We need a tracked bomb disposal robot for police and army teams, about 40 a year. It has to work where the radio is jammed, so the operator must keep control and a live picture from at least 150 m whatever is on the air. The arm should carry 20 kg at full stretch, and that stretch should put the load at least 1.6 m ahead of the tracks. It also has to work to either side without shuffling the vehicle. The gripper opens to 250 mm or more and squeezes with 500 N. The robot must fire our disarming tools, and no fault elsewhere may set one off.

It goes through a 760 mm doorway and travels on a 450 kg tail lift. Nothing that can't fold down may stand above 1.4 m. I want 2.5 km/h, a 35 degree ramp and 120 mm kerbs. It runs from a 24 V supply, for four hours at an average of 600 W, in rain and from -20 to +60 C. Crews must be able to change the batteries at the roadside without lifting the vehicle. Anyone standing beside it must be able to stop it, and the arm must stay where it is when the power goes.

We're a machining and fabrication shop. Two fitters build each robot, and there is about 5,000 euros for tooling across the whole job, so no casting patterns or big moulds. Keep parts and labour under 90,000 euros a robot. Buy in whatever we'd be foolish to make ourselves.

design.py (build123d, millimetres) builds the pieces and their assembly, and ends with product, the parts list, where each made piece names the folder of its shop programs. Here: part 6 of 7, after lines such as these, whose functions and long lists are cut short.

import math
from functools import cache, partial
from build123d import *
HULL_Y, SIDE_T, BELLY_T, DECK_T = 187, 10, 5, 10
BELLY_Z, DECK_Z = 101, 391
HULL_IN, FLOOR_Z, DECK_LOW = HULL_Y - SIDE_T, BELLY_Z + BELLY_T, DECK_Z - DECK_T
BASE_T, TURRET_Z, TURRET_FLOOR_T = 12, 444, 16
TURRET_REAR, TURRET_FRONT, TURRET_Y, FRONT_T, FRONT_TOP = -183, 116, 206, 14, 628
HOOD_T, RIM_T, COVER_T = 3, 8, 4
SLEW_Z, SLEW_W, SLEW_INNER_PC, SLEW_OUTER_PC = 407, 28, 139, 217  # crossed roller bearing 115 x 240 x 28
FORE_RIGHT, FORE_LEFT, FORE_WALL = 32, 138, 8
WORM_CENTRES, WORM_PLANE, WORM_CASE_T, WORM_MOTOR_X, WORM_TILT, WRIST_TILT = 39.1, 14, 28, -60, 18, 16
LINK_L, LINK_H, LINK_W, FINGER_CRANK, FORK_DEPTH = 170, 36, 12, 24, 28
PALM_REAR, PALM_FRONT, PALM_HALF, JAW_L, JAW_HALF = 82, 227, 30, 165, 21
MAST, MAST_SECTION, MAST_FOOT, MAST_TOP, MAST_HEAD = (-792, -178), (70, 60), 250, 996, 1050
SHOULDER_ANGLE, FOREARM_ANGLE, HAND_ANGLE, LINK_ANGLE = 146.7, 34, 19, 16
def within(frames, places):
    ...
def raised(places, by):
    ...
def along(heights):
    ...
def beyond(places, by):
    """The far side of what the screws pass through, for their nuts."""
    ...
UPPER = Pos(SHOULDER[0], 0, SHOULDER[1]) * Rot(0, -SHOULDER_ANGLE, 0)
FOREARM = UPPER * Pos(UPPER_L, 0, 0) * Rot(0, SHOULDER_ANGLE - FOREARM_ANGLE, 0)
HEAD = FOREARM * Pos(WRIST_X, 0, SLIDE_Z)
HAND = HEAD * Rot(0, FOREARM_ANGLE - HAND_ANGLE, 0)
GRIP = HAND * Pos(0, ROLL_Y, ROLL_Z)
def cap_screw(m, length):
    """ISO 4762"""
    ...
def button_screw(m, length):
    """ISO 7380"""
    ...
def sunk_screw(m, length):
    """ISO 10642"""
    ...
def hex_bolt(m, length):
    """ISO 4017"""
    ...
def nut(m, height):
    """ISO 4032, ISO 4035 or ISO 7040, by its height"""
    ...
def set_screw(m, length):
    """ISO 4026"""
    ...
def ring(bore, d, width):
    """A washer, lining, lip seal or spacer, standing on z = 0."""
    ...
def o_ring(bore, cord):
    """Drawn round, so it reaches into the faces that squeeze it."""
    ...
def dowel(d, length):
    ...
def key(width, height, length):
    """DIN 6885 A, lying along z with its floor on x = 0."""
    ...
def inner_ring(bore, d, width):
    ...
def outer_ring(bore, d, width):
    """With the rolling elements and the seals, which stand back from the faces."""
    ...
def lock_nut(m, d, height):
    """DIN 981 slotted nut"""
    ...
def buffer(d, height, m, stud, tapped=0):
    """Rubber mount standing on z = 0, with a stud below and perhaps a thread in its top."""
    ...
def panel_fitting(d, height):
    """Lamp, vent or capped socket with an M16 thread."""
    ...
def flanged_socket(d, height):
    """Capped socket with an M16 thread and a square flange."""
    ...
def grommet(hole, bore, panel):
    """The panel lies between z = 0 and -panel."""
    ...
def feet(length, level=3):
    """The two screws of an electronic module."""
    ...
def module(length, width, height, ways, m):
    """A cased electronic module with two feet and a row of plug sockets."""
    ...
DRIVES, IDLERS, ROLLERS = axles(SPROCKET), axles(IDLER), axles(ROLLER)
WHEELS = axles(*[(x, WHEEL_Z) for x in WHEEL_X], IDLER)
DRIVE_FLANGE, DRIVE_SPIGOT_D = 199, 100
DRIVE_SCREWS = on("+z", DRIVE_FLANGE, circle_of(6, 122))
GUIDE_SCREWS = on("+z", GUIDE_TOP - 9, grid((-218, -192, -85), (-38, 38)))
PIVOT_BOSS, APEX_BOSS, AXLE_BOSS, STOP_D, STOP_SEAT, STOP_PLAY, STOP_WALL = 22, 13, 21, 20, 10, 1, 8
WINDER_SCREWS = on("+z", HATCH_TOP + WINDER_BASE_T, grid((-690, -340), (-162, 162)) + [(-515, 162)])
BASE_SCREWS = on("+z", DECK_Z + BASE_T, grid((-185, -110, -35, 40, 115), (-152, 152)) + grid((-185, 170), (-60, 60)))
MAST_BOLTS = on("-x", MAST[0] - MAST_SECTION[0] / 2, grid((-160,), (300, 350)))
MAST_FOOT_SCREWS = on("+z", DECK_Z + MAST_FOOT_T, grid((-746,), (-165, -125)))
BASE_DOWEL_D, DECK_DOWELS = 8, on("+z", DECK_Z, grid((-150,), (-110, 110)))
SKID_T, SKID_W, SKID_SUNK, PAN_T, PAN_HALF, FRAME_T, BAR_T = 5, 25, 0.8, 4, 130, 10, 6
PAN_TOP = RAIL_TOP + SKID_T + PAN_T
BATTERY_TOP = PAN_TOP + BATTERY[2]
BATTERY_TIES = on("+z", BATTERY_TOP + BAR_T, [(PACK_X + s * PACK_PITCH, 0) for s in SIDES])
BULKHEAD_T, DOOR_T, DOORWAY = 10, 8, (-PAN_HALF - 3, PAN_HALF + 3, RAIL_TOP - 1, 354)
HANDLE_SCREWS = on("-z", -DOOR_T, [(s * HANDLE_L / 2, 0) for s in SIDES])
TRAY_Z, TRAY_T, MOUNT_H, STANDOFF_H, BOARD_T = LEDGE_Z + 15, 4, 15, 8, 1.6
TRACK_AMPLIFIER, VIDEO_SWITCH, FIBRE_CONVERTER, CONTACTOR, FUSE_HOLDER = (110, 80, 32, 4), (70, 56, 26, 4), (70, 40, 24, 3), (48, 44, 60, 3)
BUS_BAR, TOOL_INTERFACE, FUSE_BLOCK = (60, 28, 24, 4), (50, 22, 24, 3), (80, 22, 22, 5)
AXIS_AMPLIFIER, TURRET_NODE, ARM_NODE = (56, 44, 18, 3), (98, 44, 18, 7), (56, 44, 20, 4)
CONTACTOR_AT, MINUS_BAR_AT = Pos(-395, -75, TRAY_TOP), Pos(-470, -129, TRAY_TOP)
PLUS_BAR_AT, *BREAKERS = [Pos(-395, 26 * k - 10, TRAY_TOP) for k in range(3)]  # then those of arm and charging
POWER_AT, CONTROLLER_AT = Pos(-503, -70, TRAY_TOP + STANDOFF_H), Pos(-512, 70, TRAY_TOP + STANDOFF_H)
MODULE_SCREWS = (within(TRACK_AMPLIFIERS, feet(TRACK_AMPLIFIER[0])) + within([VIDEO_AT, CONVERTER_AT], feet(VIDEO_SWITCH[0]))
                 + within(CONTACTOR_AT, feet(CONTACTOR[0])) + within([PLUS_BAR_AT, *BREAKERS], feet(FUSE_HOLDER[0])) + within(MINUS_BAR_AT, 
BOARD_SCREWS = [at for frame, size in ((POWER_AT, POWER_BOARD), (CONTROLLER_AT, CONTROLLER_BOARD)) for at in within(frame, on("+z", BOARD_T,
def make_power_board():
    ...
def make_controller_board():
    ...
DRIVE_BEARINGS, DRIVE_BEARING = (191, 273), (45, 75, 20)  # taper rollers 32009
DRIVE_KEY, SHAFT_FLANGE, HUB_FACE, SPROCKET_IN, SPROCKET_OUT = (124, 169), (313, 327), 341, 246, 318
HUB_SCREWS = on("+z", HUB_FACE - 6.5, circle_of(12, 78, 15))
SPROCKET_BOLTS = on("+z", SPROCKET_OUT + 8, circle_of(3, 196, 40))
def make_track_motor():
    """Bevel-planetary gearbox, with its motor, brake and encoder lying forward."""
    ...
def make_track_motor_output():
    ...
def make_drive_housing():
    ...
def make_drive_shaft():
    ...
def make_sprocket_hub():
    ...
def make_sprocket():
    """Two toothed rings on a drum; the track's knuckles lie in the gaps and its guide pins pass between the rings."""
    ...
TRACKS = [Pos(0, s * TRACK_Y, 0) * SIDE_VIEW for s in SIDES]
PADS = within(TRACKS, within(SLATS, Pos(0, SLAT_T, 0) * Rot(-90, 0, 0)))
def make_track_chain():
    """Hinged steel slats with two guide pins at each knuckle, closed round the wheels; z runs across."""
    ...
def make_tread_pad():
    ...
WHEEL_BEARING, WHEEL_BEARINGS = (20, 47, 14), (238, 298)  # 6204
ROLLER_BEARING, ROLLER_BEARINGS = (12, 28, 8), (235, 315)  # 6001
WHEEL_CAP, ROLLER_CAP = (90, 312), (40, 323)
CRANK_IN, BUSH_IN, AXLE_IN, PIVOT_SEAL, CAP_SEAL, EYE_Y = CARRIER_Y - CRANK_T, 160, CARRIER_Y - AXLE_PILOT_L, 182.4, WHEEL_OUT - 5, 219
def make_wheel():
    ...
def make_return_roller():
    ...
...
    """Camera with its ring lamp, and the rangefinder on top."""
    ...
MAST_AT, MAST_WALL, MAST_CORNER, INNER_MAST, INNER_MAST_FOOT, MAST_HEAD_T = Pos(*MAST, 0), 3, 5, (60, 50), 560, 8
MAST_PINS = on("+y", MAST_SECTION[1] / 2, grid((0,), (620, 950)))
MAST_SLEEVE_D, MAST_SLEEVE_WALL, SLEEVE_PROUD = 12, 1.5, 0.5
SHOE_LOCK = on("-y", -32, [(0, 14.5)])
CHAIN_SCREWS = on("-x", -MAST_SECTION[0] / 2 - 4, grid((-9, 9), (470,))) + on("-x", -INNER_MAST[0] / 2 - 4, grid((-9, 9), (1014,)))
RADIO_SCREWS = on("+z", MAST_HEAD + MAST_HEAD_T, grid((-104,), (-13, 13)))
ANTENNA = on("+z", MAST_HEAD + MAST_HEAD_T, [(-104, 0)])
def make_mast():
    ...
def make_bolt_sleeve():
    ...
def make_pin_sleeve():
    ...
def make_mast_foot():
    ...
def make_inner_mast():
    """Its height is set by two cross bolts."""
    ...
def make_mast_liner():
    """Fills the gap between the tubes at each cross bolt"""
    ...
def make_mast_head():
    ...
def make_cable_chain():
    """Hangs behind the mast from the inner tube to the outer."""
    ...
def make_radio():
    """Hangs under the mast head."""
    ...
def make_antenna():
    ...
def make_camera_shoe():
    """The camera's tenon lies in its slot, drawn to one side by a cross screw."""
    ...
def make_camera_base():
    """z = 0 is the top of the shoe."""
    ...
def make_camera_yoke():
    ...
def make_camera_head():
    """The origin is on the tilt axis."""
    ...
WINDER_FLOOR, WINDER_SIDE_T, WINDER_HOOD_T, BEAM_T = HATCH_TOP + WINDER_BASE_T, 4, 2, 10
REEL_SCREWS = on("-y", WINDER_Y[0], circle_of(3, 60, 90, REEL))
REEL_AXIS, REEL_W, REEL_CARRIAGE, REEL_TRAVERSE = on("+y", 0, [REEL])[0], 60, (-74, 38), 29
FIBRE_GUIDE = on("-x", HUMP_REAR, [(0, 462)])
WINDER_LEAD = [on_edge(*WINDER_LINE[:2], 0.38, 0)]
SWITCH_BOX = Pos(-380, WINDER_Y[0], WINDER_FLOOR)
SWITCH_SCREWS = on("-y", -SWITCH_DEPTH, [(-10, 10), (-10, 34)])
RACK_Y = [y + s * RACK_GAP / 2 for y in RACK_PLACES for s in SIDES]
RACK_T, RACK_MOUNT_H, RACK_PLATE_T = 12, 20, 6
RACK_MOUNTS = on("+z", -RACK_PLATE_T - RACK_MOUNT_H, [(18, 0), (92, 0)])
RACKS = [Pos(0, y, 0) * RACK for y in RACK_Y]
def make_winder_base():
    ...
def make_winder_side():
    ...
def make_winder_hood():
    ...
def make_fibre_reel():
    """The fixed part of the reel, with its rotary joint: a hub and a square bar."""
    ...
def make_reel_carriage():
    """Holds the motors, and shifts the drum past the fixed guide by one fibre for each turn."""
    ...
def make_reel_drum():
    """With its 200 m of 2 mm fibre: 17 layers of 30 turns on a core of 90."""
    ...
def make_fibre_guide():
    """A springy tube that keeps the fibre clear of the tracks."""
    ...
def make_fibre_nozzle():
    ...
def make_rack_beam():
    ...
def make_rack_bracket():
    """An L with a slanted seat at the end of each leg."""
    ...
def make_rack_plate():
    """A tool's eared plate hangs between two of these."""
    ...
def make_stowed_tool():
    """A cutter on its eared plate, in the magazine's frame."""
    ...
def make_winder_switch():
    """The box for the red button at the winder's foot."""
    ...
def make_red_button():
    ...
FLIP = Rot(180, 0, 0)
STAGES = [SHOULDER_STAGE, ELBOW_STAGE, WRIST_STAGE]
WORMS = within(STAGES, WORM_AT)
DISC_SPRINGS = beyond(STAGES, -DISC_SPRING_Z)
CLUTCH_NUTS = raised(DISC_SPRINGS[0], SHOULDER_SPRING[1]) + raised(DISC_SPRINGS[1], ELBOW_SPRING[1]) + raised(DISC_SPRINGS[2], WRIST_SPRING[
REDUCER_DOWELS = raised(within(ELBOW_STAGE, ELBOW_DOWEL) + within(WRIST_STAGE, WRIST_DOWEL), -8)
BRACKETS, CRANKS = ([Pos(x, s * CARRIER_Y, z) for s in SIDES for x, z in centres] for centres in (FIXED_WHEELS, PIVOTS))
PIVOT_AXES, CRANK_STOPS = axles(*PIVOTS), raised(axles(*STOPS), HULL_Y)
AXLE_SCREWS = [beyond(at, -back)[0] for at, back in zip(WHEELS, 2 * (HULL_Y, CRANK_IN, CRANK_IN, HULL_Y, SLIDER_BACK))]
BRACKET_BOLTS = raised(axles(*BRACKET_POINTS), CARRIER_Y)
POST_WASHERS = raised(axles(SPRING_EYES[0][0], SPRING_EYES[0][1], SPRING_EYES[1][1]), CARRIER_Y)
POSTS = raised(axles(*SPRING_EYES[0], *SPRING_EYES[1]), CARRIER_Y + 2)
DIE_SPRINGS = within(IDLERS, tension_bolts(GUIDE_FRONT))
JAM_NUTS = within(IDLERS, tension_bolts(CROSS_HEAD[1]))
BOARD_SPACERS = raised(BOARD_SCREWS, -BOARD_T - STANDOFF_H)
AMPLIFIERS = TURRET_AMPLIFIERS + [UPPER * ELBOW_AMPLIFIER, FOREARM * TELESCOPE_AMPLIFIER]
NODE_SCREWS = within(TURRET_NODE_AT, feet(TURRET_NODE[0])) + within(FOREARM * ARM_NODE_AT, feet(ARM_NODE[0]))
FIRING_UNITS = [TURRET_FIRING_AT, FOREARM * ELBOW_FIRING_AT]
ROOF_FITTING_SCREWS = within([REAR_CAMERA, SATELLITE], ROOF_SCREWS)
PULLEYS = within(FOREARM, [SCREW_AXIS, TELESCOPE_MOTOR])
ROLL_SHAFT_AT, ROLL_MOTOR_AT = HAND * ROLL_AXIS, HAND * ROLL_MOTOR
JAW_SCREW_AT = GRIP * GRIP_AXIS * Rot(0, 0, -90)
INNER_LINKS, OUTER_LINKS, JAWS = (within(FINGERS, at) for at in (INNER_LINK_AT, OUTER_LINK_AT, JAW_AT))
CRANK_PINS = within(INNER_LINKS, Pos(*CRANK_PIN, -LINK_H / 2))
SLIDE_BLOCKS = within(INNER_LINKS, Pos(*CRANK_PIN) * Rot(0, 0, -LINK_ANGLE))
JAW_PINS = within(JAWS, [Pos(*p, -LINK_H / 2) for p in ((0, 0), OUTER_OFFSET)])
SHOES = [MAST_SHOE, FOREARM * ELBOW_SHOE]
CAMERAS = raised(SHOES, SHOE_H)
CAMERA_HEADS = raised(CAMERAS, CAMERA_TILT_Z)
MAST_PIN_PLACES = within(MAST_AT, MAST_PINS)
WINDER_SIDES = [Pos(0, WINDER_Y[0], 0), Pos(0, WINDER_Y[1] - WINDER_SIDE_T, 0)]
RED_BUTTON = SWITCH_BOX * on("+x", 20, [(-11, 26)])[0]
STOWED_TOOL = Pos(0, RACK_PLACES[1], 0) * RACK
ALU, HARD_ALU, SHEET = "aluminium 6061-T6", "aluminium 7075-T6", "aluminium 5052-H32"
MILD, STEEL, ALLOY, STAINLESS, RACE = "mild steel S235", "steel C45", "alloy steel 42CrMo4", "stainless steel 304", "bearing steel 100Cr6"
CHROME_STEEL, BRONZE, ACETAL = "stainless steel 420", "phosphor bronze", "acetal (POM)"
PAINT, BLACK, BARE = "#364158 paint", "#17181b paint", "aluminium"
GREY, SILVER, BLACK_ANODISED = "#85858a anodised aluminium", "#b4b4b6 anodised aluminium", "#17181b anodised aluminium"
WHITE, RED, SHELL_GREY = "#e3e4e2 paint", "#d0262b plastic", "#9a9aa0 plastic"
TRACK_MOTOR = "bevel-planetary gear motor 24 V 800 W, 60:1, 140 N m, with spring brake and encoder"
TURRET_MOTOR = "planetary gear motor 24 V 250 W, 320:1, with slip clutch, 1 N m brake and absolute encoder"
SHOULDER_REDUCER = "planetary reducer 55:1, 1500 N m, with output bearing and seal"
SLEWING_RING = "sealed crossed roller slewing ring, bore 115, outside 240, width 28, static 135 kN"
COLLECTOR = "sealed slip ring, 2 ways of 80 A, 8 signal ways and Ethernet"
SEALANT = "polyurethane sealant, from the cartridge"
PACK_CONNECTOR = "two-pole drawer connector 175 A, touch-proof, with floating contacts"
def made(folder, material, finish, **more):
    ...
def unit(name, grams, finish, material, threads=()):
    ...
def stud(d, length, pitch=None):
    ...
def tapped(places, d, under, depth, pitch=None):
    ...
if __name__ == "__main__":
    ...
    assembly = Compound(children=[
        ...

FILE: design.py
        PLUS_BAR_AT * module(*FUSE_HOLDER, 4),  # Plus bar-1
        MINUS_BAR_AT * module(*BUS_BAR, 4),  # Minus bar-1
        BREAKERS[0] * module(*FUSE_HOLDER, 4),  # Arm breaker-1
        BREAKERS[1] * module(*FUSE_HOLDER, 4),  # Charge breaker-1
        *[at * cap_screw(4, 8) for at in MODULE_SCREWS],  # Module screw
        *[at * ring(3.2, 6, STANDOFF_H) for at in BOARD_SPACERS],  # Board spacer
        POWER_AT * make_power_board(),  # Power board-1
        CONTROLLER_AT * make_controller_board(),  # Controller board-1
        *[at * cap_screw(3, 14) for at in BOARD_SCREWS],  # Board screw
        *[at * make_track_motor() for at in DRIVES],  # Track motor
        *[at * make_track_motor_output() for at in DRIVES],  # Track motor output
        *[at * make_drive_housing() for at in DRIVES],  # Drive housing
        *[at * cap_screw(8, 35) for at in within(DRIVES, DRIVE_SCREWS)],  # Drive screw
        *[at * outer_ring(*DRIVE_BEARING) for at in within(DRIVES, along(DRIVE_BEARINGS))],  # Drive bearing cup
        *[at * inner_ring(*DRIVE_BEARING) for at in within(DRIVES, along(DRIVE_BEARINGS))],  # Drive bearing cone
        *[at * ring(55, 75, 10) for at in raised(DRIVES, 295)],  # Drive seal
        *[at * make_drive_shaft() for at in DRIVES],  # Drive shaft
        *[at * lock_nut(45, 65, 10) for at in beyond(DRIVES, -DRIVE_BEARINGS[0])],  # Drive lock nut

        *[at * key(10, 8, 45) for at in within(DRIVES, Pos(12.5, 0, DRIVE_KEY[0]))],  # Drive key
        *[at * make_sprocket() for at in DRIVES],  # Sprocket
        *[at * make_sprocket_hub() for at in DRIVES],  # Sprocket hub
        *[at * hex_bolt(10, 20) for at in within(DRIVES, SPROCKET_BOLTS)],  # Sprocket bolt
        *[at * cap_screw(6, 20) for at in within(DRIVES, HUB_SCREWS)],  # Hub screw
        *[at * make_track_chain() for at in TRACKS],  # Track chain
        *[at * make_tread_pad() for at in PADS],  # Tread pad
        *[at * make_wheel_bracket() for at in BRACKETS[:2]],  # Wheel bracket
        *[at * make_left_wheel_bracket() for at in BRACKETS[2:]],  # Left wheel bracket
        *[at * cap_screw(8, 30) for at in BRACKET_BOLTS],  # Bracket screw
        *[at * make_pivot_boss() for at in PIVOT_AXES],  # Pivot boss
        *[at * make_pivot_bush() for at in PIVOT_AXES],  # Pivot bush
        *[at * make_bell_crank() for at in CRANKS[:2]],  # Bell crank
        *[at * make_left_bell_crank() for at in CRANKS[2:]],  # Left bell crank
        *[at * make_pivot_shaft() for at in PIVOT_AXES],  # Pivot shaft
        *[at * o_ring(16, 2) for at in raised(PIVOT_AXES, PIVOT_SEAL)],  # Pivot seal
        *[at * ring(8.4, 24, 2) for at in beyond(PIVOT_AXES, 0.2 - BUSH_IN)],  # Pivot washer
        *[at * cap_screw(8, 16) for at in beyond(PIVOT_AXES, 2.2 - BUSH_IN)],  # Pivot screw
        *[at * make_crank_stop() for at in CRANK_STOPS],  # Crank stop
        *[at * cap_screw(8, 20) for at in raised(CRANK_STOPS, STOP_SEAT)],  # Stop screw
        *[at * ring(10.5, 20, 2) for at in POST_WASHERS],  # Post washer
        *[at * make_spring_post() for at in POSTS],  # Spring post
        *[at * make_suspension_spring() for at in SPRINGS],  # Suspension spring
        *[at * make_tensioner_guide() for at in IDLERS],  # Tensioner guide
        *[at * cap_screw(8, 30) for at in within(IDLERS, GUIDE_SCREWS)],  # Guide screw
        *[at * make_tensioner_slider() for at in IDLERS],  # Tensioner slider
        *[at * make_die_spring() for at in DIE_SPRINGS],  # Die spring
        *[at * hex_bolt(10, 130) for at in raised(JAM_NUTS, 10)],  # Tension bolt
        *[at * nut(10, 8.4) for at in JAM_NUTS],  # Jam nut
        *[at * nut(10, 11.4) for at in raised(DIE_SPRINGS, DIE_SPRING_L)],  # Tension nut
        *[at * make_wheel_axle() for at in WHEELS],  # Wheel axle
        *[at * sunk_screw(12, 30) for at in AXLE_SCREWS],  # Axle screw
        *[at * make_wheel() for at in WHEELS],  # Wheel
        *[at * outer_ring(*WHEEL_BEARING) for at in within(WHEELS, along(WHEEL_BEARINGS))],  # Wheel bearing outer
        *[at * inner_ring(*WHEEL_BEARING) for at in within(WHEELS, along(WHEEL_BEARINGS))],  # Wheel bearing inner
        *[at * make_wheel_spacer() for at in WHEELS],  # Wheel spacer
        *[at * nut(16, 8) for at in raised(WHEELS, WHEEL_CAP[1])],  # Wheel nut
        *[at * make_wheel_cap() for at in WHEELS],  # Wheel cap
        *[at * o_ring(84, 3) for at in raised(WHEELS, CAP_SEAL)],  # Wheel cap ring
        *[at * make_roller_axle() for at in ROLLERS],  # Roller axle
        *[at * nut(12, 10.8) for at in beyond(ROLLERS, -HULL_IN)],  # Roller axle nut
        *[at * make_return_roller() for at in ROLLERS],  # Return roller
        *[at * outer_ring(*ROLLER_BEARING) for at in within(ROLLERS, along(ROLLER_BEARINGS))],  # Roller bearing outer
        *[at * inner_ring(*ROLLER_BEARING) for at in within(ROLLERS, along(ROLLER_BEARINGS))],  # Roller bearing inner
        *[at * make_roller_spacer() for at in ROLLERS],  # Roller spacer
        *[at * nut(10, 5) for at in raised(ROLLERS, ROLLER_CAP[1])],  # Roller nut
        *[at * make_roller_cap() for at in ROLLERS],  # Roller cap
        *[at * o_ring(36, 2) for at in raised(ROLLERS, CAP_SEAL)],  # Roller cap ring
        make_turret_base(),  # Turret base-1
        Pos(0, 0, DECK_Z + BASE_GROOVE_DEPTH / 2) * o_ring(BASE_SEAL, 3),  # Base seal-1
        *[at * cap_screw(8, 20) for at in BASE_SCREWS],  # Base screw
        *[at * dowel(BASE_DOWEL_D, 20) for at in raised(DECK_DOWELS, 0.5 - DECK_T) + raised(POST_DOWELS, 0.5 - BASE_T)],  # Base dowel
        make_turret_post(),  # Turret post-1
        make_turret_slip_ring(),  # Turret slip ring-1
        make_turret_slip_ring_rotor(),  # Turret slip ring rotor-1
        *[at * cap_screw(4, 12) for at in COLLECTOR_SCREWS],  # Turret slip ring screw
        make_slip_ring_fork(),  # Slip ring fork-1
        *[at * cap_screw(4, 12) for at in FORK_SCREWS],  # Fork screw
        make_slewing_inner_ring(),  # Slewing inner ring-1
        make_slewing_outer_ring(),  # Slewing outer ring-1
        *[at * cap_screw(8, 40) for at in SLEW_INNER_SCREWS],  # Slewing inner screw
        *[at * cap_screw(8, 40) for at in SLEW_OUTER_SCREWS],  # Slewing outer screw
        make_turret_ring(),  # Turret ring-1
        make_turret_floor(),  # Turret floor-1
        make_sun_gear(),  # Sun gear-1
        *[at * cap_screw(8, 30) for at in SUN_SCREWS],  # Sun screw
        make_turret_motor_bracket(),  # Turret motor bracket-1
        *[at * cap_screw(8, 30) for at in BRACKET_SCREWS],  # Motor bracket screw
        make_turret_motor(),  # Turret motor-1
        PINION_AT * make_turret_motor_shaft(),  # Turret motor shaft-1
        *[at * cap_screw(6, 20) for at in TURRET_MOTOR_SCREWS],  # Turret motor screw
        PINION_AT * Pos(7.5, 0, PINION_KEY[0]) * key(6, 6, 32),  # Turret key-1
        PINION_AT * make_turret_pinion(),  # Turret pinion-1
        PINION_AT * PINION_END[0] * ring(*PINION_WASHER),  # Pinion washer-1
        PINION_AT * raised(PINION_END, PINION_WASHER[2])[0] * button_screw(8, 20),  # Pinion screw-1
        *[at * dowel(FLOOR_DOWEL_D, 24) for at in raised(CHEEK_DOWELS + BRACKET_DOWELS, 0.5 - TURRET_FLOOR_T)],  # Floor dowel
        make_right_cheek(),  # Right cheek-1
        make_left_cheek(),  # Left cheek-1
        *[at * cap_screw(10, 35) for at in CHEEK_SCREWS],  # Cheek screw
        make_turret_front(),  # Turret front-1
        *[at * cap_screw(6, 14) for at in FRONT_SCREWS],  # Front screw
        *[at * cap_screw(6, 20) for at in FRONT_FOOT_SCREWS],  # Front foot screw
        make_centre_cover(),  # Centre cover-1
        *[at * button_screw(4, 10) for at in CENTRE_SCREWS],  # Centre screw
        make_right_seam(),  # Right seam-1
        make_left_seam(),  # Left seam-1
        make_right_hood(),  # Right hood-1
        make_left_hood(),  # Left hood-1
        make_right_rim(),  # Right rim-1
        make_left_rim(),  # Left rim-1
        *[at * button_screw(4, 10) for at in RIGHT_HOOD_SCREWS + LEFT_HOOD_SCREWS],  # Hood screw
        make_right_cover(),  # Right cover-1
        make_left_cover(),  # Left cover-1
        *[at * button_screw(4, 10) for at in RIGHT_COVER_SCREWS + LEFT_COVER_SCREWS],  # Cover screw
        JUNCTION_WAY * grommet(JUNCTION_WAY_D, 40, HOOD_T),  # Junction grommet-1
        JUNCTION_BOX * make_junction_box(),  # Junction box-1
        *[at * button_screw(3, 8) for at in within(JUNCTION_BOX, JUNCTION_SCREWS)],  # Junction screw
        SPEAKER * make_loudspeaker(),  # Loudspeaker-1
        *[at * button_screw(4, 10) for at in within(SPEAKER, SPEAKER_SCREWS)],  # Speaker screw
        make_front_camera(),  # Front camera-1
        *[at * button_screw(4, 8) for at in FRONT_CAMERA_SCREWS],  # Front camera screw
        *[at * make_microphone() for at in MICROPHONES],  # Microphone
        *[at * make_tool_plug() for at in TOOL_PLUG],  # Tool socket
        REAR_CAMERA * make_rear_camera(),  # Rear camera-1
        SATELLITE * make_satellite_antenna(),  # Satellite antenna-1
        *[at * cap_screw(5, 12) for at in ROOF_FITTING_SCREWS],  # Roof screw
        *[at * module(*AXIS_AMPLIFIER, 3) for at in AMPLIFIERS],  # Axis amplifier
        *[at * cap_screw(3, 8) for at in within(AMPLIFIERS, feet(AXIS_AMPLIFIER[0]))],  # Amplifier screw
        TURRET_NODE_AT * module(*TURRET_NODE, 3),  # Turret node-1
        FOREARM * ARM_NODE_AT * module(*ARM_NODE, 3),  # Arm node-1
        *[at * cap_screw(3, 8) for at in NODE_SCREWS],  # Node screw
        *[at * module(*TOOL_INTERFACE, 3) for at in FIRING_UNITS],  # Tool interface
        *[at * cap_screw(3, 8) for at in within(FIRING_UNITS, feet(TOOL_INTERFACE[0]))],  # Interface screw
        FOREARM * FUSE_BLOCK_AT * module(*FUSE_BLOCK, 3),  # Fuse block-1
        *[at * cap_screw(3, 8) for at in within(FOREARM * FUSE_BLOCK_AT, feet(FUSE_BLOCK[0]))],  # Fuse block screw
        DRUM * make_shoulder_reducer_case(),  # Shoulder reducer-1
        UPPER * ARM_AXIS * make_shoulder_reducer_output(),  # Shoulder reducer output-1
        DRUM * make_shoulder_reducer_input(),  # Shoulder reducer input-1
        *[at * cap_screw(8, 35) for at in REDUCER_SCREWS],  # Reducer screw
        DRUM * make_drum_cap(),  # Drum cap-1
        *[at * cap_screw(5, 12) for at in CAP_SCREWS],  # Drum cap screw
        UPPER * ARM_AXIS * make_trunnion(),  # Trunnion-1
        *[at * cap_screw(8, 45) for at in within(UPPER, ARM_HUB_SCREWS)],  # Arm hub screw
        DRUM * make_bearing_cup(),  # Bearing cup-1
        *[at * cap_screw(6, 20) for at in CUP_SCREWS],  # Cup screw
        *[at * outer_ring(*SHOULDER_BEARING) for at in raised(DRUM, SHOULDER_BEARING_AT)],  # Shoulder bearing outer
        *[at * inner_ring(*SHOULDER_BEARING) for at in raised(DRUM, SHOULDER_BEARING_AT)],  # Shoulder bearing inner
        *[at * outer_ring(*CROSS_BEARING) for at in raised(DRUM, CROSS_BEARING_AT)],  # Cross bearing outer
        *[at * inner_ring(*CROSS_BEARING) for at in raised(DRUM, CROSS_BEARING_AT)],  # Cross bearing inner
        SHOULDER_STAGE * make_cross_shaft(),  # Cross shaft-1
        *[at * make_worm_case() for at in STAGES],  # Worm case
        *[at * cap_screw(5, 20) for at in within(STAGES, CASE_SCREWS)],  # Case screw
        *[at * ring(*WORM_SEAL) for at in raised(STAGES, WORM_CASE_T - WORM_SEAL[2])],  # Worm case seal
        *[at * button_screw(6, 6) for at in within(STAGES, FILLER_PLUG)],  # Filler plug
        *[at * make_worm_end_cap() for at in raised(WORMS, WORM_CAP_Z)],  # Worm end cap
        *[at * make_worm() for at in WORMS],  # Worm
        *[at * outer_ring(*WORM_BEARING) for at in within(WORMS, along(WORM_BEARINGS))],  # Worm bearing outer
        *[at * inner_ring(*WORM_BEARING) for at in within(WORMS, along(WORM_BEARINGS))],  # Worm bearing inner
        *[at * ring(16, WORM_BEARING[1] - 0.1, WORM_SHIM) for at in raised(WORMS, WORM_BEARINGS[0] - WORM_SHIM)],  # Worm shim
        *[at * set_screw(4, 4) for at in within(WORMS, WORM_SET_SCREW)],  # Worm set screw
        WORMS[0] * worm_motor(WORM_MOTOR_L[0]),  # Shoulder motor-1
        WORMS[0] * worm_motor_shaft(),  # Shoulder motor shaft-1
        WORMS[1] * worm_motor(WORM_MOTOR_L[1]),  # Elbow motor-1
        WORMS[1] * worm_motor_shaft(),  # Elbow motor shaft-1
        WORMS[2] * worm_motor(WORM_MOTOR_L[2]),  # Wrist motor-1
        WORMS[2] * worm_motor_shaft(),  # Wrist motor shaft-1
        *[at * cap_screw(5, 16) for at in within(STAGES, WORM_MOTOR_SCREWS)],  # Worm motor screw
        *[at * make_clutch_hub() for at in STAGES],  # Clutch hub
        *[at * ring(WORM_SEAL[0] + 0.2, 26, 1) for at in raised(STAGES, CLUTCH_END)],  # Hub washer
        *[at * make_worm_wheel() for at in raised(STAGES, WORM_PLANE)],  # Worm wheel
        *[at * make_pressure_plate() for at in STAGES],  # Pressure plate
        DISC_SPRINGS[0] * disc_spring(*SHOULDER_SPRING),  # Disc spring-1
        DISC_SPRINGS[1] * disc_spring(*ELBOW_SPRING),  # Elbow disc spring-1
        DISC_SPRINGS[2] * disc_spring(*WRIST_SPRING),  # Wrist disc spring-1
        *[at * lock_nut(SLEEVE_D, 38, 7) for at in CLUTCH_NUTS],  # Clutch nut
        *[at * make_encoder_ring() for at in STAGES],  # Encoder ring
        *[at * make_encoder_reader() for at in STAGES],  # Encoder reader
        *[at * cap_screw(3, 10) for at in within(STAGES, READER_SCREWS)],  # Reader screw
        UPPER * make_upper_arm(),  # Upper arm-1
        UPPER * make_upper_arm_lid(),  # Upper arm lid-1
        *[at * cap_screw(4, 16) for at in within(UPPER, LID_SCREWS)],  # Lid screw
        *[at * cap_screw(4, 12) for at in within(UPPER, LID_EDGE_SCREWS)],  # Lid edge screw
        *[at * buffer(20, 24, 6, 8) for at in within(UPPER, ARM_BUFFERS)],  # Arm buffer
        UPPER * ARM_GLAND * make_arm_gland(),  # Arm gland-1
        UPPER * make_harness_cover(),  # Harness cover-1
        *[at * button_screw(4, 10) for at in within(UPPER, HARNESS_COVER_SCREWS)],  # Harness cover screw
        *[at * cap_screw(5, 10) for at in within(UPPER, RIM_SCREWS)],  # Rim screw
        ELBOW_STAGE * make_elbow_reducer_case(),  # Elbow reducer-1
        ELBOW_OUTPUT_AT * reducer_output(*ELBOW_OUTPUT),  # Elbow reducer output-1
        ELBOW_STAGE * reducer_input(ELBOW_OUTPUT[1]),  # Elbow reducer input-1
        *[at * cap_screw(5, 16) for at in within(ELBOW_STAGE, ELBOW_REDUCER_SCREWS)],  # Elbow reducer screw
        *[at * dowel(REDUCER_DOWEL_D, 16) for at in REDUCER_DOWELS],  # Reducer dowel
        FOREARM * make_elbow_housing(),  # Elbow housing-1
        *[at * cap_screw(6, 20) for at in within(FOREARM, ELBOW_SCREWS)],  # Elbow screw
        FOREARM * make_duct_cover(),  # Duct cover-1
        *[at * button_screw(3, 8) for at in within(FOREARM, DUCT_SCREWS)],  # Duct screw
        *[at * make_core_clip() for at in within(FOREARM, CORE_CLIPS)],  # Core clip
        *[at * cap_screw(3, 8) for at in within(FOREARM, within(CORE_CLIPS, CLIP_SCREW))],  # Clip screw
        FOREARM * make_elbow_cover(),  # Elbow cover-1
        *[at * button_screw(4, 12) for at in within(FOREARM, ELBOW_COVER_SCREWS)],  # Elbow cover screw
        FOREARM * PANEL[0] * panel_fitting(14, 10),  # Status lamp-1
        *[at * flanged_socket(17, 14) for at in within(FOREARM, PANEL[1:3])],  # Elbow socket
        FOREARM * PANEL[3] * flanged_socket(23, 22),  # Accessory socket-1
        *[at * button_screw(4, 8) for at in within(FOREARM, PANEL_SCREWS)],  # Panel screw
        FOREARM * ELBOW_VENT * panel_fitting(15, 7),  # Elbow vent-1
        *[at * ring(4, 13.8, FORE_WALL) for at in raised(SHOES[1], -FORE_WALL)],  # Lead seal
        FOREARM * make_screw_bearer(),  # Screw bearer-1
        *[at * cap_screw(6, 70) for at in within(FOREARM, BEARER_SCREWS)],  # Bearer screw
        *[at * outer_ring(*SCREW_BEARING) for at in within(PULLEYS[0], along(SCREW_BEARINGS))],  # Screw bearing outer
        *[at * inner_ring(*SCREW_BEARING) for at in within(PULLEYS[0], along(SCREW_BEARINGS))],  # Screw bearing inner
        PULLEYS[0] * make_screw_spacer(),  # Screw spacer-1
        PULLEYS[0] * make_lead_screw(),  # Lead screw-1
        PULLEYS[0] * make_lead_nut(),  # Lead nut-1
        *[at * cap_screw(5, 30) for at in within(FOREARM, NUT_SCREWS)],  # Lead nut screw
        PULLEYS[1] * make_telescope_motor(),  # Telescope motor-1
        PULLEYS[1] * make_telescope_motor_shaft(),  # Telescope motor shaft-1
        *[at * cap_screw(5, 20) for at in within(PULLEYS[1], TELESCOPE_MOTOR_SCREWS)],  # Telescope motor screw
        *[at * make_pulley() for at in PULLEYS],  # Pulley
        *[at * key(4, 4, 12) for at in within(PULLEYS, Pos(3.5, 0, PULLEY_KEY[0]))],  # Pulley key
        *[at * ring(*END_WASHER) for at in raised(PULLEYS, -PULLEY_X[0])],  # Pulley washer
        *[at * button_screw(5, 12) for at in raised(PULLEYS, 2 - PULLEY_X[0])],  # Pulley screw
        FOREARM * make_toothed_belt(),  # Toothed belt-1
        *[at * buffer(15, 12, 4, 8) for at in within(FOREARM, SLIDE_BUFFER)],  # Slide buffer
        *[at * make_cable_guide() for at in within(FOREARM, CABLE_GUIDE)],  # Cable guide
        FOREARM * make_guide_sleeve(),  # Guide sleeve-1
        *[at * cap_screw(6, 16) for at in within(FOREARM, SLEEVE_SCREWS)],  # Sleeve screw
        FOREARM * make_slide_liner(),  # Slide liner-1
        FOREARM * make_wiper_lip(),  # Wiper lip-1
        FOREARM * make_wiper_plate(),  # Wiper plate-1
        *[at * button_screw(4, 12) for at in within(FOREARM, WIPER_SCREWS)],  # Wiper screw
        FOREARM * make_inner_tube(),  # Inner tube-1

        FOREARM * make_tube_flange(),  # Tube flange-1
        FOREARM * make_tube_plug(),  # Tube plug-1
        PULLEYS[0] * make_screw_guard(),  # Screw guard-1
        *[at * sunk_screw(5, 12) for at in within(FOREARM, PLUG_SCREWS)],  # Plug screw
        FOREARM * make_slide_shoe(),  # Slide shoe-1
        HEAD * make_wrist_head(),  # Wrist head-1
        *[at * cap_screw(6, 20) for at in within(FOREARM, FLANGE_SCREWS)],  # Flange screw
        HEAD * make_head_cover(),  # Head cover-1
        *[at * button_screw(4, 12) for at in within(HEAD, HEAD_COVER_SCREWS)],  # Head cover screw
        WRIST_STAGE * make_wrist_reducer_case(),  # Wrist reducer-1
        WRIST_STAGE * reducer_output(*WRIST_OUTPUT),  # Wrist reducer output-1
        WRIST_STAGE * reducer_input(WRIST_OUTPUT[1]),  # Wrist reducer input-1
        *[at * cap_screw(5, 45) for at in within(WRIST_STAGE, WRIST_REDUCER_SCREWS)],  # Wrist reducer screw
        HAND * make_wrist_frame(),  # Wrist frame-1
        *[at * cap_screw(6, 16) for at in within(HAND, PITCH_SCREWS)],  # Pitch screw
        *[at * outer_ring(*ROLL_BEARING) for at in within(ROLL_SHAFT_AT, along(ROLL_BEARINGS))],  # Roll bearing outer
        *[at * inner_ring(*ROLL_BEARING) for at in within(ROLL_SHAFT_AT, along(ROLL_BEARINGS))],  # Roll bearing inner
        *[at * ring(52, 65, 8) for at in raised(ROLL_SHAFT_AT, FRAME_X[1] - 8)],  # Roll seal
        ROLL_SHAFT_AT * make_roll_shaft(),  # Roll shaft-1
        ROLL_SHAFT_AT * make_roll_gear(),  # Roll gear-1
        *[at * set_screw(4, 8) for at in within(ROLL_SHAFT_AT, ROLL_GEAR_SCREWS)],  # Roll gear screw
        HAND * make_roll_motor_plate(),  # Roll motor plate-1
        *[at * cap_screw(5, 35) for at in within(HAND, PLATE_SCREWS)],  # Plate screw
        *[at * grommet(13, 8, 8) for at in within(HAND, ROLL_LEAD)],  # Roll grommet
        *[at * make_roll_motor() for at in raised(ROLL_MOTOR_AT, PLATE_X[0])],  # Roll motor
        HAND * ROLL_PINION_AT * make_roll_motor_shaft(),  # Roll motor shaft-1
        *[at * cap_screw(4, 12) for at in within(ROLL_MOTOR_AT, ROLL_MOTOR_SCREWS)],  # Roll motor screw
        HAND * ROLL_PINION_AT * Pos(3.49, 0, ROLL_KEY[0]) * key(4, 4, 14),  # Roll key-1
        HAND * ROLL_PINION_AT * make_roll_pinion(),  # Roll pinion-1
        HAND * ROLL_PINION_AT * Pos(0, 0, ROLL_PINION_X[1]) * ring(*END_WASHER),  # Roll pinion washer-1
        HAND * ROLL_PINION_AT * Pos(0, 0, ROLL_PINION_X[1] + END_WASHER[2]) * button_screw(5, 12),  # Roll pinion screw-1
        ROLL_SHAFT_AT * make_slip_ring(),  # Slip ring-1
        ROLL_SHAFT_AT * make_slip_ring_rotor(),  # Slip ring rotor-1
        *[at * cap_screw(3, 10) for at in within(ROLL_SHAFT_AT, SLIP_RING_SCREWS)],  # Slip ring screw
        HAND * make_wrist_rear_shell(),  # Wrist rear shell-1
        HAND * make_wrist_front_shell(),  # Wrist front shell-1
        *[at * button_screw(3, 10) for at in within(HAND, REAR_SHELL_SCREWS)],  # Rear shell screw
        *[at * button_screw(3, 10) for at in within(HAND, FRONT_SHELL_SCREWS)],  # Front shell screw
        *[at * make_jaw_motor() for at in raised(JAW_SCREW_AT, JAW_MOTOR_FACE)],  # Jaw motor
        JAW_SCREW_AT * make_jaw_motor_shaft(),  # Jaw motor shaft-1
        *[at * cap_screw(4, 12) for at in within(ROLL_SHAFT_AT, JAW_MOTOR_SCREWS)],  # Jaw motor screw
        *[at * dowel(6, 12) for at in raised(within(ROLL_SHAFT_AT, TOOL_DOWEL), -6)],  # Tool dowel
        *[at * cap_screw(6, 16) for at in within(ROLL_SHAFT_AT, TOOL_SCREWS)],  # Tool screw
        GRIP * make_palm(),  # Palm-1
        GRIP * make_palm_lid(),  # Palm lid-1
        *[at * cap_screw(5, 16) for at in within(GRIP, PALM_SCREWS)],  # Palm screw
        *[at * dowel(8, 60) for at in raised(within(GRIP, PALM_PINS), -2 * PALM_HALF)],  # Palm pin
        JAW_SCREW_AT * make_grip_screw(),  # Grip screw-1
        JAW_SCREW_AT * GRIP_PIN * Rot(0, 0, 90) * make_spring_pin(),  # Grip pin-1
        *[at * ring(12.2, GRIP_HEAD_D, 2) for at in raised(JAW_SCREW_AT, SPIGOT_END)],  # Thrust washer
        *[at * ring(*THRUST_BEARING) for at in raised(JAW_SCREW_AT, THRUST_X)],  # Thrust bearing
        JAW_SCREW_AT * make_thrust_collar(),  # Thrust collar-1
        GRIP * Pos(nut_x(LINK_ANGLE), 0, 0) * make_grip_nut(),  # Grip nut-1
        *[at * make_inner_link() for at in INNER_LINKS],  # Inner link
        *[at * dowel(8, LINK_H) for at in CRANK_PINS],  # Crank pin
        *[at * make_slide_block() for at in SLIDE_BLOCKS],  # Slide block
        *[at * make_outer_link() for at in OUTER_LINKS],  # Outer link
        *[at * dowel(8, LINK_H) for at in JAW_PINS],  # Link pin
        *[at * make_jaw() for at in JAWS],  # Jaw
        *[at * make_jaw_pad() for at in JAWS],  # Jaw pad
        *[at * cap_screw(3, 12) for at in within(JAWS, PAD_SCREWS)],  # Pad screw
        *[at * make_jaw_plate() for at in JAWS],  # Jaw plate
        *[at * button_screw(3, 8) for at in within(JAWS, JAW_PLATE_SCREWS)],  # Jaw plate screw
        GRIP * make_gripper_camera(),  # Gripper camera-1
        *[at * cap_screw(5, 20) for at in within(GRIP, GRIPPER_CAMERA_SCREWS)],  # Gripper camera screw
        MAST_AT * make_mast(),  # Mast-1
        MAST_AT * make_mast_foot(),  # Mast foot-1
        *[at * make_bolt_sleeve() for at in MAST_BOLTS],  # Bolt sleeve
        *[at * hex_bolt(8, 90) for at in raised(MAST_BOLTS, SLEEVE_PROUD)],  # Mast bolt
        *[at * nut(8, 6.8) for at in beyond(MAST_BOLTS, MAST_SECTION[0] + BELLY_T)],  # Mast nut
        *[at * cap_screw(6, 16) for at in MAST_FOOT_SCREWS],  # Mast foot screw
        MAST_AT * make_inner_mast(),  # Inner mast-1
        MAST_AT * make_mast_head(),  # Mast head-1
        *[at * make_mast_liner() for at in [MAST_AT * Pos(0, 0, at.position.Z) for at in MAST_PINS]],  # Mast liner
        *[at * make_pin_sleeve() for at in MAST_PIN_PLACES],  # Pin sleeve
        *[at * hex_bolt(8, 70) for at in raised(MAST_PIN_PLACES, SLEEVE_PROUD)],  # Mast pin
        *[at * nut(8, 6.8) for at in beyond(MAST_PIN_PLACES, MAST_SECTION[1])],  # Mast pin nut
        MAST_AT * make_cable_chain(),  # Cable chain-1
        *[at * hex_bolt(3, 8) for at in within(MAST_AT, CHAIN_SCREWS)],  # Chain screw
        MAST_AT * make_radio(),  # Radio-1
        *[at * cap_screw(4, 16) for at in within(MAST_AT, RADIO_SCREWS)],  # Radio screw
        *[at * make_antenna() for at in within(MAST_AT, ANTENNA)],  # Antenna
        *[at * make_camera_shoe() for at in SHOES],  # Camera shoe
        *[at * cap_screw(6, 10) for at in within(SHOES, SHOE_SCREWS)],  # Shoe screw
        *[at * cap_screw(6, 25) for at in within(SHOES, SHOE_LOCK)],  # Shoe lock screw
        *[at * make_camera_base() for at in CAMERAS],  # Camera base
        *[at * make_camera_yoke() for at in CAMERAS],  # Camera yoke
        *[at * make_camera_head() for at in CAMERA_HEADS],  # Camera head
        make_winder_base(),  # Winder base-1
        *[at * make_winder_side() for at in WINDER_SIDES],  # Winder side
        make_winder_hood(),  # Winder hood-1
        *[at * cap_screw(6, 20) for at in WINDER_SCREWS],  # Winder screw
        make_fibre_reel(),  # Fibre reel-1
        REEL_AXIS * make_reel_carriage(),  # Reel carriage-1
        REEL_AXIS * make_reel_drum(),  # Reel drum-1
        *[at * button_screw(6, 16) for at in REEL_SCREWS],  # Reel screw
        *[at * make_fibre_guide() for at in FIBRE_GUIDE],  # Fibre guide
        *[at * nut(16, 5) for at in beyond(FIBRE_GUIDE, WINDER_HOOD_T)],  # Fibre guide nut
        *[at * make_fibre_nozzle() for at in FIBRE_GUIDE],  # Fibre nozzle
        *[at * grommet(12, 7, WINDER_HOOD_T) for at in WINDER_LEAD],  # Winder grommet
        SWITCH_BOX * make_winder_switch(),  # Winder switch-1
        RED_BUTTON * make_red_button(),  # Red button-1
        *[at * cap_screw(4, 25) for at in within(SWITCH_BOX, SWITCH_SCREWS)],  # Switch screw
        make_rack_beam(),  # Rack beam-1
        *[at * make_rack_bracket() for at in [Pos(0, y, 0) for y in RACK_Y]],  # Rack bracket
        *[at * buffer(20, RACK_MOUNT_H, 6, 9, 8) for at in within(RACKS, RACK_MOUNTS)],  # Rack mount
        *[at * make_rack_plate() for at in RACKS],  # Rack plate
        *[at * sunk_screw(6, 12) for at in within(RACKS, raised(RACK_MOUNTS, RACK_PLATE_T + RACK_MOUNT_H))],  # Rack screw
        STOWED_TOOL * make_stowed_tool(),  # Stowed tool-1
    ])

    product = {
        "name": "tracked bomb disposal robot",
        "yearly": 40,
        "pieces": {
            # Hull
            "Hull belly": made("hull_belly", SHEET, PAINT),
            "Hull side": made("hull_side", ALU, PAINT),
            "Deck": made("deck", ALU, PAINT),
            "Side rib": made("side_rib", ALU, PAINT),
            "Bulkhead": made("bulkhead", ALU, PAINT),
            "Nose cover": made("nose_cover", SHEET, PAINT),
            "Nose rib": made("nose_rib", ALU, PAINT),
            "Nose top screw": {"bought": "ISO10642 M6x20"},
            "Nose foot screw": {"bought": "ISO4762 M6x25"},
            "Bumper": made("bumper", ALU, PAINT),
            "Rear rib": made("rear_rib", ALU, PAINT),
            "Name plate": made("name_plate", ALU, SILVER),
            "Tray ledge": made("tray_ledge", ALU, PAINT),
            "Floor ring": made("floor_ring", ALU, PAINT),
            "Floor gasket": made("floor_gasket", "rubber EPDM", "black rubber"),
            "Floor hatch": made("floor_hatch", ALU, PAINT),
            "Floor screw": {"bought": "ISO7380 M6x20"},
            # Battery drawer
            "Battery rail": made("battery_rail", ALU, PAINT),
            "Battery skid": made("battery_skid", ACETAL, "black plastic"),
            "Battery frame": made("battery_frame", ALU, BARE, threads=tapped(BATTERY_TIES, 6, BATTERY_TOP + BAR_T - PAN_TOP - FRAME_T, FRAME_T)),
            "Frame screw": {"bought": "ISO10642 M5x16"},
            "Battery": unit("heated lithium iron phosphate battery 12.8 V 60 Ah, 100 A, 229 x 138 x 208, with management for two in series and two in parallel", 7500, "grey plastic", "ABS"),
            "Terminal cap": unit("rubber cap for a battery post of 18", 2, "black rubber", "rubber"),
            "Battery pan": made("battery_pan", ALU, BARE),
            "Tie rod": {"bought": "ROD M6x222"},
            "Battery bar": made("battery_bar", ALU, BARE),
            "Battery nut": {"bought": "ISO7040 M6"},
            "Main fuse": unit("bolt-down fuse 150 A in its holder", 60, "black plastic", "PA6-GF30"),
            "Pack plug": unit("plug of a " + PACK_CONNECTOR, 110, "grey plastic", "PC"),
            "Pack screw": {"bought": "ISO4762 M4x8"},
            "Pack socket": unit("socket of a " + PACK_CONNECTOR, 210, "grey plastic", "PC"),
            "Socket screw": {"bought": "ISO4762 M5x12"},
            "Battery door": made("battery_door", ALU, PAINT),
            "Door seal": unit("closed-cell EPDM foam cord 4 x 4, joined into a ring", 8, "black rubber", "foam"),
            "Drawer screw": {"bought": "ISO4762 M5x16"},
            "Door screw": {"bought": "ISO4762 M8x20"},
            "Drawer handle": unit("bow handle, 120 between its M6 threads", 100, BLACK_ANODISED, ALU, tapped(HANDLE_SCREWS, 6, DOOR_T, 12)),
            "Handle screw": {"bought": "ISO7380 M6x16"},
            # Hatch and fittings
            "Hatch gasket": made("hatch_gasket", "foam", "black rubber"),
            "Hatch": made("hatch", ALU, PAINT),
            "Hatch screw": {"bought": "ISO4762 M6x16"},
            "Hatch gland": unit("cable gland M20 x 1.5 with a two-hole seal", 25, "black plastic", "PA6", stud(20, 6, 1.5)),
            "Towing eye": made("towing_eye", STEEL, BLACK),
            "Towing eye screw": {"bought": "ISO4762 M10x30"},
            "Stop button": unit("emergency stop button 22 mm, latching, 2 NC", 70, RED, "PA6", stud(22, 14, 1.5)),
            "Stop button nut": unit("panel nut M22 x 1.5", 9, "brass", "brass C360", tapped([FLIP], 22, 0, 4, 1.5)),
            "Rear socket": unit("keyed panel socket M16 with cap, IP67", 30, BLACK, ALU, stud(16, 8, 1.5)),
            "Charge socket": unit("keyed charging socket M16, 2 poles of 25 A, with cap, IP67", 35, BLACK, ALU, stud(16, 8, 1.5)),
            "Main switch": unit("battery switch 24 V 200 A with key and low-voltage cut-off, IP67", 180, "black plastic", "PA6-GF30"),
            "Main switch screw": {"bought": "ISO7380 M4x10"},
            "Cable eye": unit("cable eye, bore 24, with M6 stud", 8, "black plastic", "PA6-GF30", stud(6, 10)),
            "Cable eye nut": {"bought": "ISO4032 M6"},
            "Hull vent": unit("pressure vent M16", 6, "black plastic", "PA6", stud(16, 8, 1.5)),
            # Electronics
            "Tray mount": unit("rubber mount 20 x 15 M6, stud and tapped hole", 15, "black rubber", "rubber", stud(6, 6) + tapped([Pos(0, 0, MOUNT_H)], 6, 0, 7)),
            "Electronics tray": made("electronics_tray", SHEET, BARE),
            "Tray screw": {"bought": "ISO4762 M6x10"},
            "Track amplifier": unit("four-quadrant servo amplifier 24 V 50 A, 100 A peak, CAN, with brake output", 520, BLACK, ALU),
            "Video switch": unit("video and Ethernet switch 12 V 4 W", 140, BLACK, ALU),
            "Fibre converter": unit("fibre converter 12 V 2 W", 90, BLACK, ALU),
            "Main contactor": unit("contactor 200 A with precharge, coil 24 V 0.3 A", 430, "black plastic", "PA6-GF30"),
            "Plus bar": unit("covered bus bar 150 A, 3 studs", 60, "black plastic", "PA6-GF30"),
            "Minus bar": unit("covered bus bar 150 A, 4 studs", 90, "black plastic", "PA6-GF30"),
            "Arm breaker": unit("sealed self-resetting circuit breaker 80 A", 60, "black plastic", "PA6-GF30"),
            "Charge breaker": unit("sealed self-resetting circuit breaker 25 A", 60, "black plastic", "PA6-GF30"),
            "Module screw": {"bought": "ISO4762 M4x8"},
            "Board spacer": unit("spacer 3.2 x 6 x 8", 0.4, BARE, ALU),
            "Power board": made("power_board", "FR4", "green"),
            "Controller board": made("controller_board", "FR4", "green"),
            "Board screw": {"bought": "ISO4762 M3x14"},
            # Track drives
            "Track motor": unit(TRACK_MOTOR, 12500, BLACK, STEEL, tapped(DRIVE_SCREWS, 8, DRIVE_FLANGE - HULL_IN, 18)),
            "Track motor output": unit(TRACK_MOTOR, 800, "steel", ALLOY),
            "Drive housing": made("drive_housing", ALU, GREY),
            "Drive screw": {"bought": "ISO4762 M8x35"},
            "Drive bearing cup": unit("taper roller bearing 32009, 45 x 75 x 20", 190, "steel", RACE),
            "Drive bearing cone": unit("taper roller bearing 32009, 45 x 75 x 20", 150, "steel", RACE),
            "Drive seal": unit("shaft seal 55 x 75 x 10 NBR", 35, "black rubber", "rubber NBR"),
            "Drive shaft": made("drive_shaft", ALLOY, "blackened steel"),
            "Drive lock nut": unit("self-locking slotted nut KM9, M45 x 1.5", 115, "steel", STEEL, tapped([FLIP], 45, 0, 10, 1.5)),
            "Drive key": unit("parallel key DIN6885 A 10 x 8 x 45", 27, "steel", STEEL),
            "Sprocket": made("sprocket", HARD_ALU, GREY),
            "Sprocket hub": made("sprocket_hub", HARD_ALU, GREY),
            "Sprocket bolt": {"bought": "ISO4017 M10x20"},
            "Hub screw": {"bought": "ISO4762 M6x20"},
            "Track chain": unit("hinged steel track chain, 76 links of 36.6 x 120, with guide pins", 14500, "blackened steel", STEEL),
            "Tread pad": made("tread_pad", "rubber NR", "black rubber"),
            # Wheels and suspension
            "Wheel bracket": made("wheel_bracket", HARD_ALU, PAINT),
            "Left wheel bracket": made("left_wheel_bracket", HARD_ALU, PAINT),
            "Bracket screw": {"bought": "ISO4762 M8x30"},
            "Pivot boss": made("pivot_boss", ALU, PAINT),
            "Pivot bush": made("pivot_bush", BRONZE, "bronze"),
            "Bell crank": made("bell_crank", STEEL, "#6b7078 paint"),
            "Left bell crank": made("left_bell_crank", STEEL, "#6b7078 paint"),
            "Pivot shaft": made("pivot_shaft", ALLOY, "zinc steel"),
            "Pivot seal": {"bought": "ORING 16x2"},
            "Pivot washer": unit("large washer ISO7093 M8, 24 x 2", 6, "zinc steel", MILD),
            "Pivot screw": {"bought": "ISO4762 M8x16"},
            "Crank stop": made("crank_stop", STEEL, "zinc steel"),
            "Stop screw": {"bought": "ISO4762 M8x20"},
            "Post washer": {"bought": "ISO7089 M10"},
            "Spring post": unit("shoulder screw 12 x 12, M10, ISO 7379", 36, "zinc steel", ALLOY, stud(10, 16)),
            "Suspension spring": unit("extension spring 22 x 4 with screwed-in eye plugs, 27 active coils, wire EN 10270-1 DH, zinc flake, free length 155 between its pins, 16.6 N/mm",
                                      215, "zinc steel", "spring steel"),
            "Tensioner guide": made("tensioner_guide", ALU, GREY),
            "Guide screw": {"bought": "ISO4762 M8x30"},
            "Tensioner slider": made("tensioner_slider", HARD_ALU, GREY, threads=tapped(tension_bolts(CROSS_HEAD[1]), 10, 0, 20)),
            "Die spring": unit("die spring ISO 10243 red, 20 x 10, free length 64, 75 N/mm", 55, RED, "spring steel"),
            "Tension bolt": {"bought": "ISO4017 M10x130"},
            "Jam nut": {"bought": "ISO4032 M10"},
            "Tension nut": {"bought": "ISO7040 M10"},
            "Wheel axle": made("wheel_axle", ALLOY, "zinc steel"),
            "Axle screw": {"bought": "ISO10642 M12x30"},
            "Wheel": made("wheel", ALU, GREY),
            "Wheel bearing outer": unit("ball bearing 6204-2RS, 20 x 47 x 14", 75, "steel", RACE),
            "Wheel bearing inner": unit("ball bearing 6204-2RS, 20 x 47 x 14", 35, "steel", RACE),
            "Wheel spacer": made("wheel_spacer", MILD, "zinc steel"),
            "Wheel nut": {"bought": "ISO4035 M16"},
            "Wheel cap": made("wheel_cap", ACETAL, "black plastic"),
            "Wheel cap ring": {"bought": "ORING 84x3"},
            "Roller axle": made("roller_axle", ALLOY, "zinc steel"),
            "Roller axle nut": {"bought": "ISO4032 M12"},
            "Return roller": made("return_roller", ALU, GREY),
            "Roller bearing outer": unit("ball bearing 6001-2RS, 12 x 28 x 8", 15, "steel", RACE),
            "Roller bearing inner": unit("ball bearing 6001-2RS, 12 x 28 x 8", 7, "steel", RACE),
            "Roller spacer": made("roller_spacer", MILD, "zinc steel"),
            "Roller nut": {"bought": "ISO4035 M10"},
            "Roller cap": made("roller_cap", ACETAL, "black plastic"),
            "Roller cap ring": {"bought": "ORING 36x2"},
            # Turret
            "Turret base": made("turret_base", ALU, PAINT),
            "Base seal": {"bought": "ORING 195x3"},
            "Base screw": {"bought": "ISO4762 M8x20"},
            "Base dowel": {"bought": "ISO2338 8x20"},
            "Turret post": made("turret_post", STEEL, "zinc steel"),
            "Turret slip ring": unit(COLLECTOR, 950, BLACK, ALU),
            "Turret slip ring rotor": unit(COLLECTOR, 300, BLACK, ALU),
            "Turret slip ring screw": {"bought": "ISO4762 M4x12"},
            "Slip ring fork": made("slip_ring_fork", ALU, BARE),
            "Fork screw": {"bought": "ISO4762 M4x12"},
            "Slewing inner ring": unit(SLEWING_RING, 2829, "steel", RACE, tapped(SLEW_INNER_SCREWS, 8, SLEW_Z - DECK_Z, SLEW_W)),
            "Slewing outer ring": unit(SLEWING_RING, 3971, "steel", RACE),
            "Slewing inner screw": {"bought": "ISO4762 M8x40"},
            "Slewing outer screw": {"bought": "ISO4762 M8x40"},
            "Turret ring": made("turret_ring", STAINLESS, "stainless steel"),
            "Turret floor": made("turret_floor", ALU, PAINT),
            "Sun gear": made("sun_gear", ALLOY, "steel"),
            "Sun screw": {"bought": "ISO4762 M8x30"},
            "Turret motor bracket": made("turret_motor_bracket", ALU, BARE),
            "Motor bracket screw": {"bought": "ISO4762 M8x30"},
            "Turret motor": unit(TURRET_MOTOR, 4600, BLACK, STEEL, tapped(TURRET_MOTOR_SCREWS, 6, 10, 13)),
            "Turret motor shaft": unit(TURRET_MOTOR, 310, "steel", ALLOY, tapped(PINION_END, 8, 0.5, 19)),
            "Turret motor screw": {"bought": "ISO4762 M6x20"},
            "Turret key": unit("parallel key DIN6885 A 6 x 6 x 32", 9, "steel", STEEL),
            "Turret pinion": made("turret_pinion", ALLOY, "steel"),
            "Pinion washer": unit("extra large washer ISO7094 M8, 28 x 3", 13, "zinc steel", MILD),
            "Pinion screw": {"bought": "ISO7380 M8x20"},
            "Floor dowel": {"bought": "ISO2338 6x24"},
            "Right cheek": made("right_cheek", ALU, PAINT),
            "Left cheek": made("left_cheek", ALU, PAINT),
            "Cheek screw": {"bought": "ISO4762 M10x35"},
            "Turret front": made("turret_front", ALU, PAINT),
            "Front screw": {"bought": "ISO4762 M6x14"},
            "Front foot screw": {"bought": "ISO4762 M6x20"},
            "Centre cover": made("centre_cover", SHEET, PAINT),
            "Centre screw": {"bought": "ISO7380 M4x10"},
            "Right seam": unit(SEALANT, 2, "grey rubber", "rubber"),
            "Left seam": unit(SEALANT, 2, "grey rubber", "rubber"),
            "Right hood": made("right_hood", SHEET, PAINT),
            "Left hood": made("left_hood", SHEET, PAINT),
            "Right rim": made("right_rim", ALU, PAINT),
            "Left rim": made("left_rim", ALU, PAINT),
            "Hood screw": {"bought": "ISO7380 M4x10"},
            "Right cover": made("right_cover", ALU, PAINT),
            "Left cover": made("left_cover", ALU, PAINT),
            "Cover screw": {"bought": "ISO7380 M4x10"},
            "Junction grommet": unit("rubber grommet, hole 44, bore 40, panel 3", 3, "black rubber", "rubber"),
            "Junction box": unit("flanged junction box 110 x 112 x 84 with keyed plugs, cable gland and fuses of 50, 20, 20 and 2 A", 380, PAINT, ALU),
            "Junction screw": {"bought": "ISO7380 M3x8"},
            "Loudspeaker": unit("weatherproof horn loudspeaker 8 ohm 15 W", 520, "black plastic", "ASA"),
            "Speaker screw": {"bought": "ISO7380 M4x10"},
            "Front camera": unit("driving camera with two LED lamps, 12 V 8 W", 480, "#2c3442 paint", ALU),
            "Front camera screw": {"bought": "ISO7380 M4x8"},
            "Microphone": unit("weatherproof microphone M12", 45, "black plastic", "ASA", stud(12, FRONT_T, 1.5)),
            "Tool socket": unit("angled tool socket M12 with plug", 60, "stainless steel", STAINLESS, stud(12, FRONT_T, 1.5)),
            "Rear camera": unit("driving camera with lamp on its pedestal, 12 V 5 W", 520, "#3a3d42 paint", ALU, tapped(ROOF_SCREWS, 5, HOOD_T, 10)),
            "Satellite antenna": unit("active satellite antenna", 130, "#4a5262 plastic", "ASA", tapped(ROOF_SCREWS, 5, HOOD_T, 10)),
            "Roof screw": {"bought": "ISO4762 M5x12"},
            "Axis amplifier": unit("servo amplifier 24 V 20 A, 40 A peak, CAN, with brake output", 70, BLACK, ALU),
            "Amplifier screw": {"bought": "ISO4762 M3x8"},
            "Turret node": unit("video and audio encoder with Ethernet ports and 15 W speaker output, 12 V 3 W", 130, BLACK, ALU),
            "Arm node": unit("video encoder with Ethernet ports and lamp output, 24 V 3 W", 80, BLACK, ALU),
            "Node screw": {"bought": "ISO4762 M3x8"},
            "Tool interface": unit("isolated firing unit 24 V 1 A, CAN, 2 outputs, shorted until armed", 70, BLACK, ALU),
            "Interface screw": {"bought": "ISO4762 M3x8"},
            "Fuse block": unit("plug-in fuse block 24 V 30 A with CAN passed through, and fuses of 15, 15, 2 and 2 A", 60, "black plastic", "PA6-GF30"),
            "Fuse block screw": {"bought": "ISO4762 M3x8"},
            # Shoulder
            "Shoulder reducer": unit(SHOULDER_REDUCER, 8200, PAINT, STEEL, tapped(within(DRUM.inverse(), CAP_SCREWS), 5, CAP_END - 5 - REDUCER_END, 11)),
            "Shoulder reducer output": unit(SHOULDER_REDUCER, 3600, "steel", ALLOY, tapped(within(ARM_AXIS.inverse(), ARM_HUB_SCREWS), 8, 30, 18)),
            "Shoulder reducer input": unit(SHOULDER_REDUCER, 330, "steel", ALLOY),
            "Reducer screw": {"bought": "ISO4762 M8x35"},
            "Drum cap": made("drum_cap", ALU, PAINT),
            "Drum cap screw": {"bought": "ISO4762 M5x12"},
            "Trunnion": made("trunnion", ALLOY, "blackened steel"),
            "Arm hub screw": {"bought": "ISO4762 M8x45"},
            "Bearing cup": made("bearing_cup", HARD_ALU, BARE),
            "Cup screw": {"bought": "ISO4762 M6x20"},
            "Shoulder bearing outer": unit("ball bearing 6012-2RS, 60 x 95 x 18", 270, "steel", RACE),
            "Shoulder bearing inner": unit("ball bearing 6012-2RS, 60 x 95 x 18", 150, "steel", RACE),
            "Cross bearing outer": {"bought": "BEARING 6004"},
            "Cross bearing inner": {"bought": "BEARING 6004"},
            "Cross shaft": made("cross_shaft", ALLOY, "steel"),
            # Worm stages of shoulder, elbow and wrist
            "Worm case": made("worm_case", HARD_ALU, BARE),
            "Case screw": {"bought": "ISO4762 M5x20"},
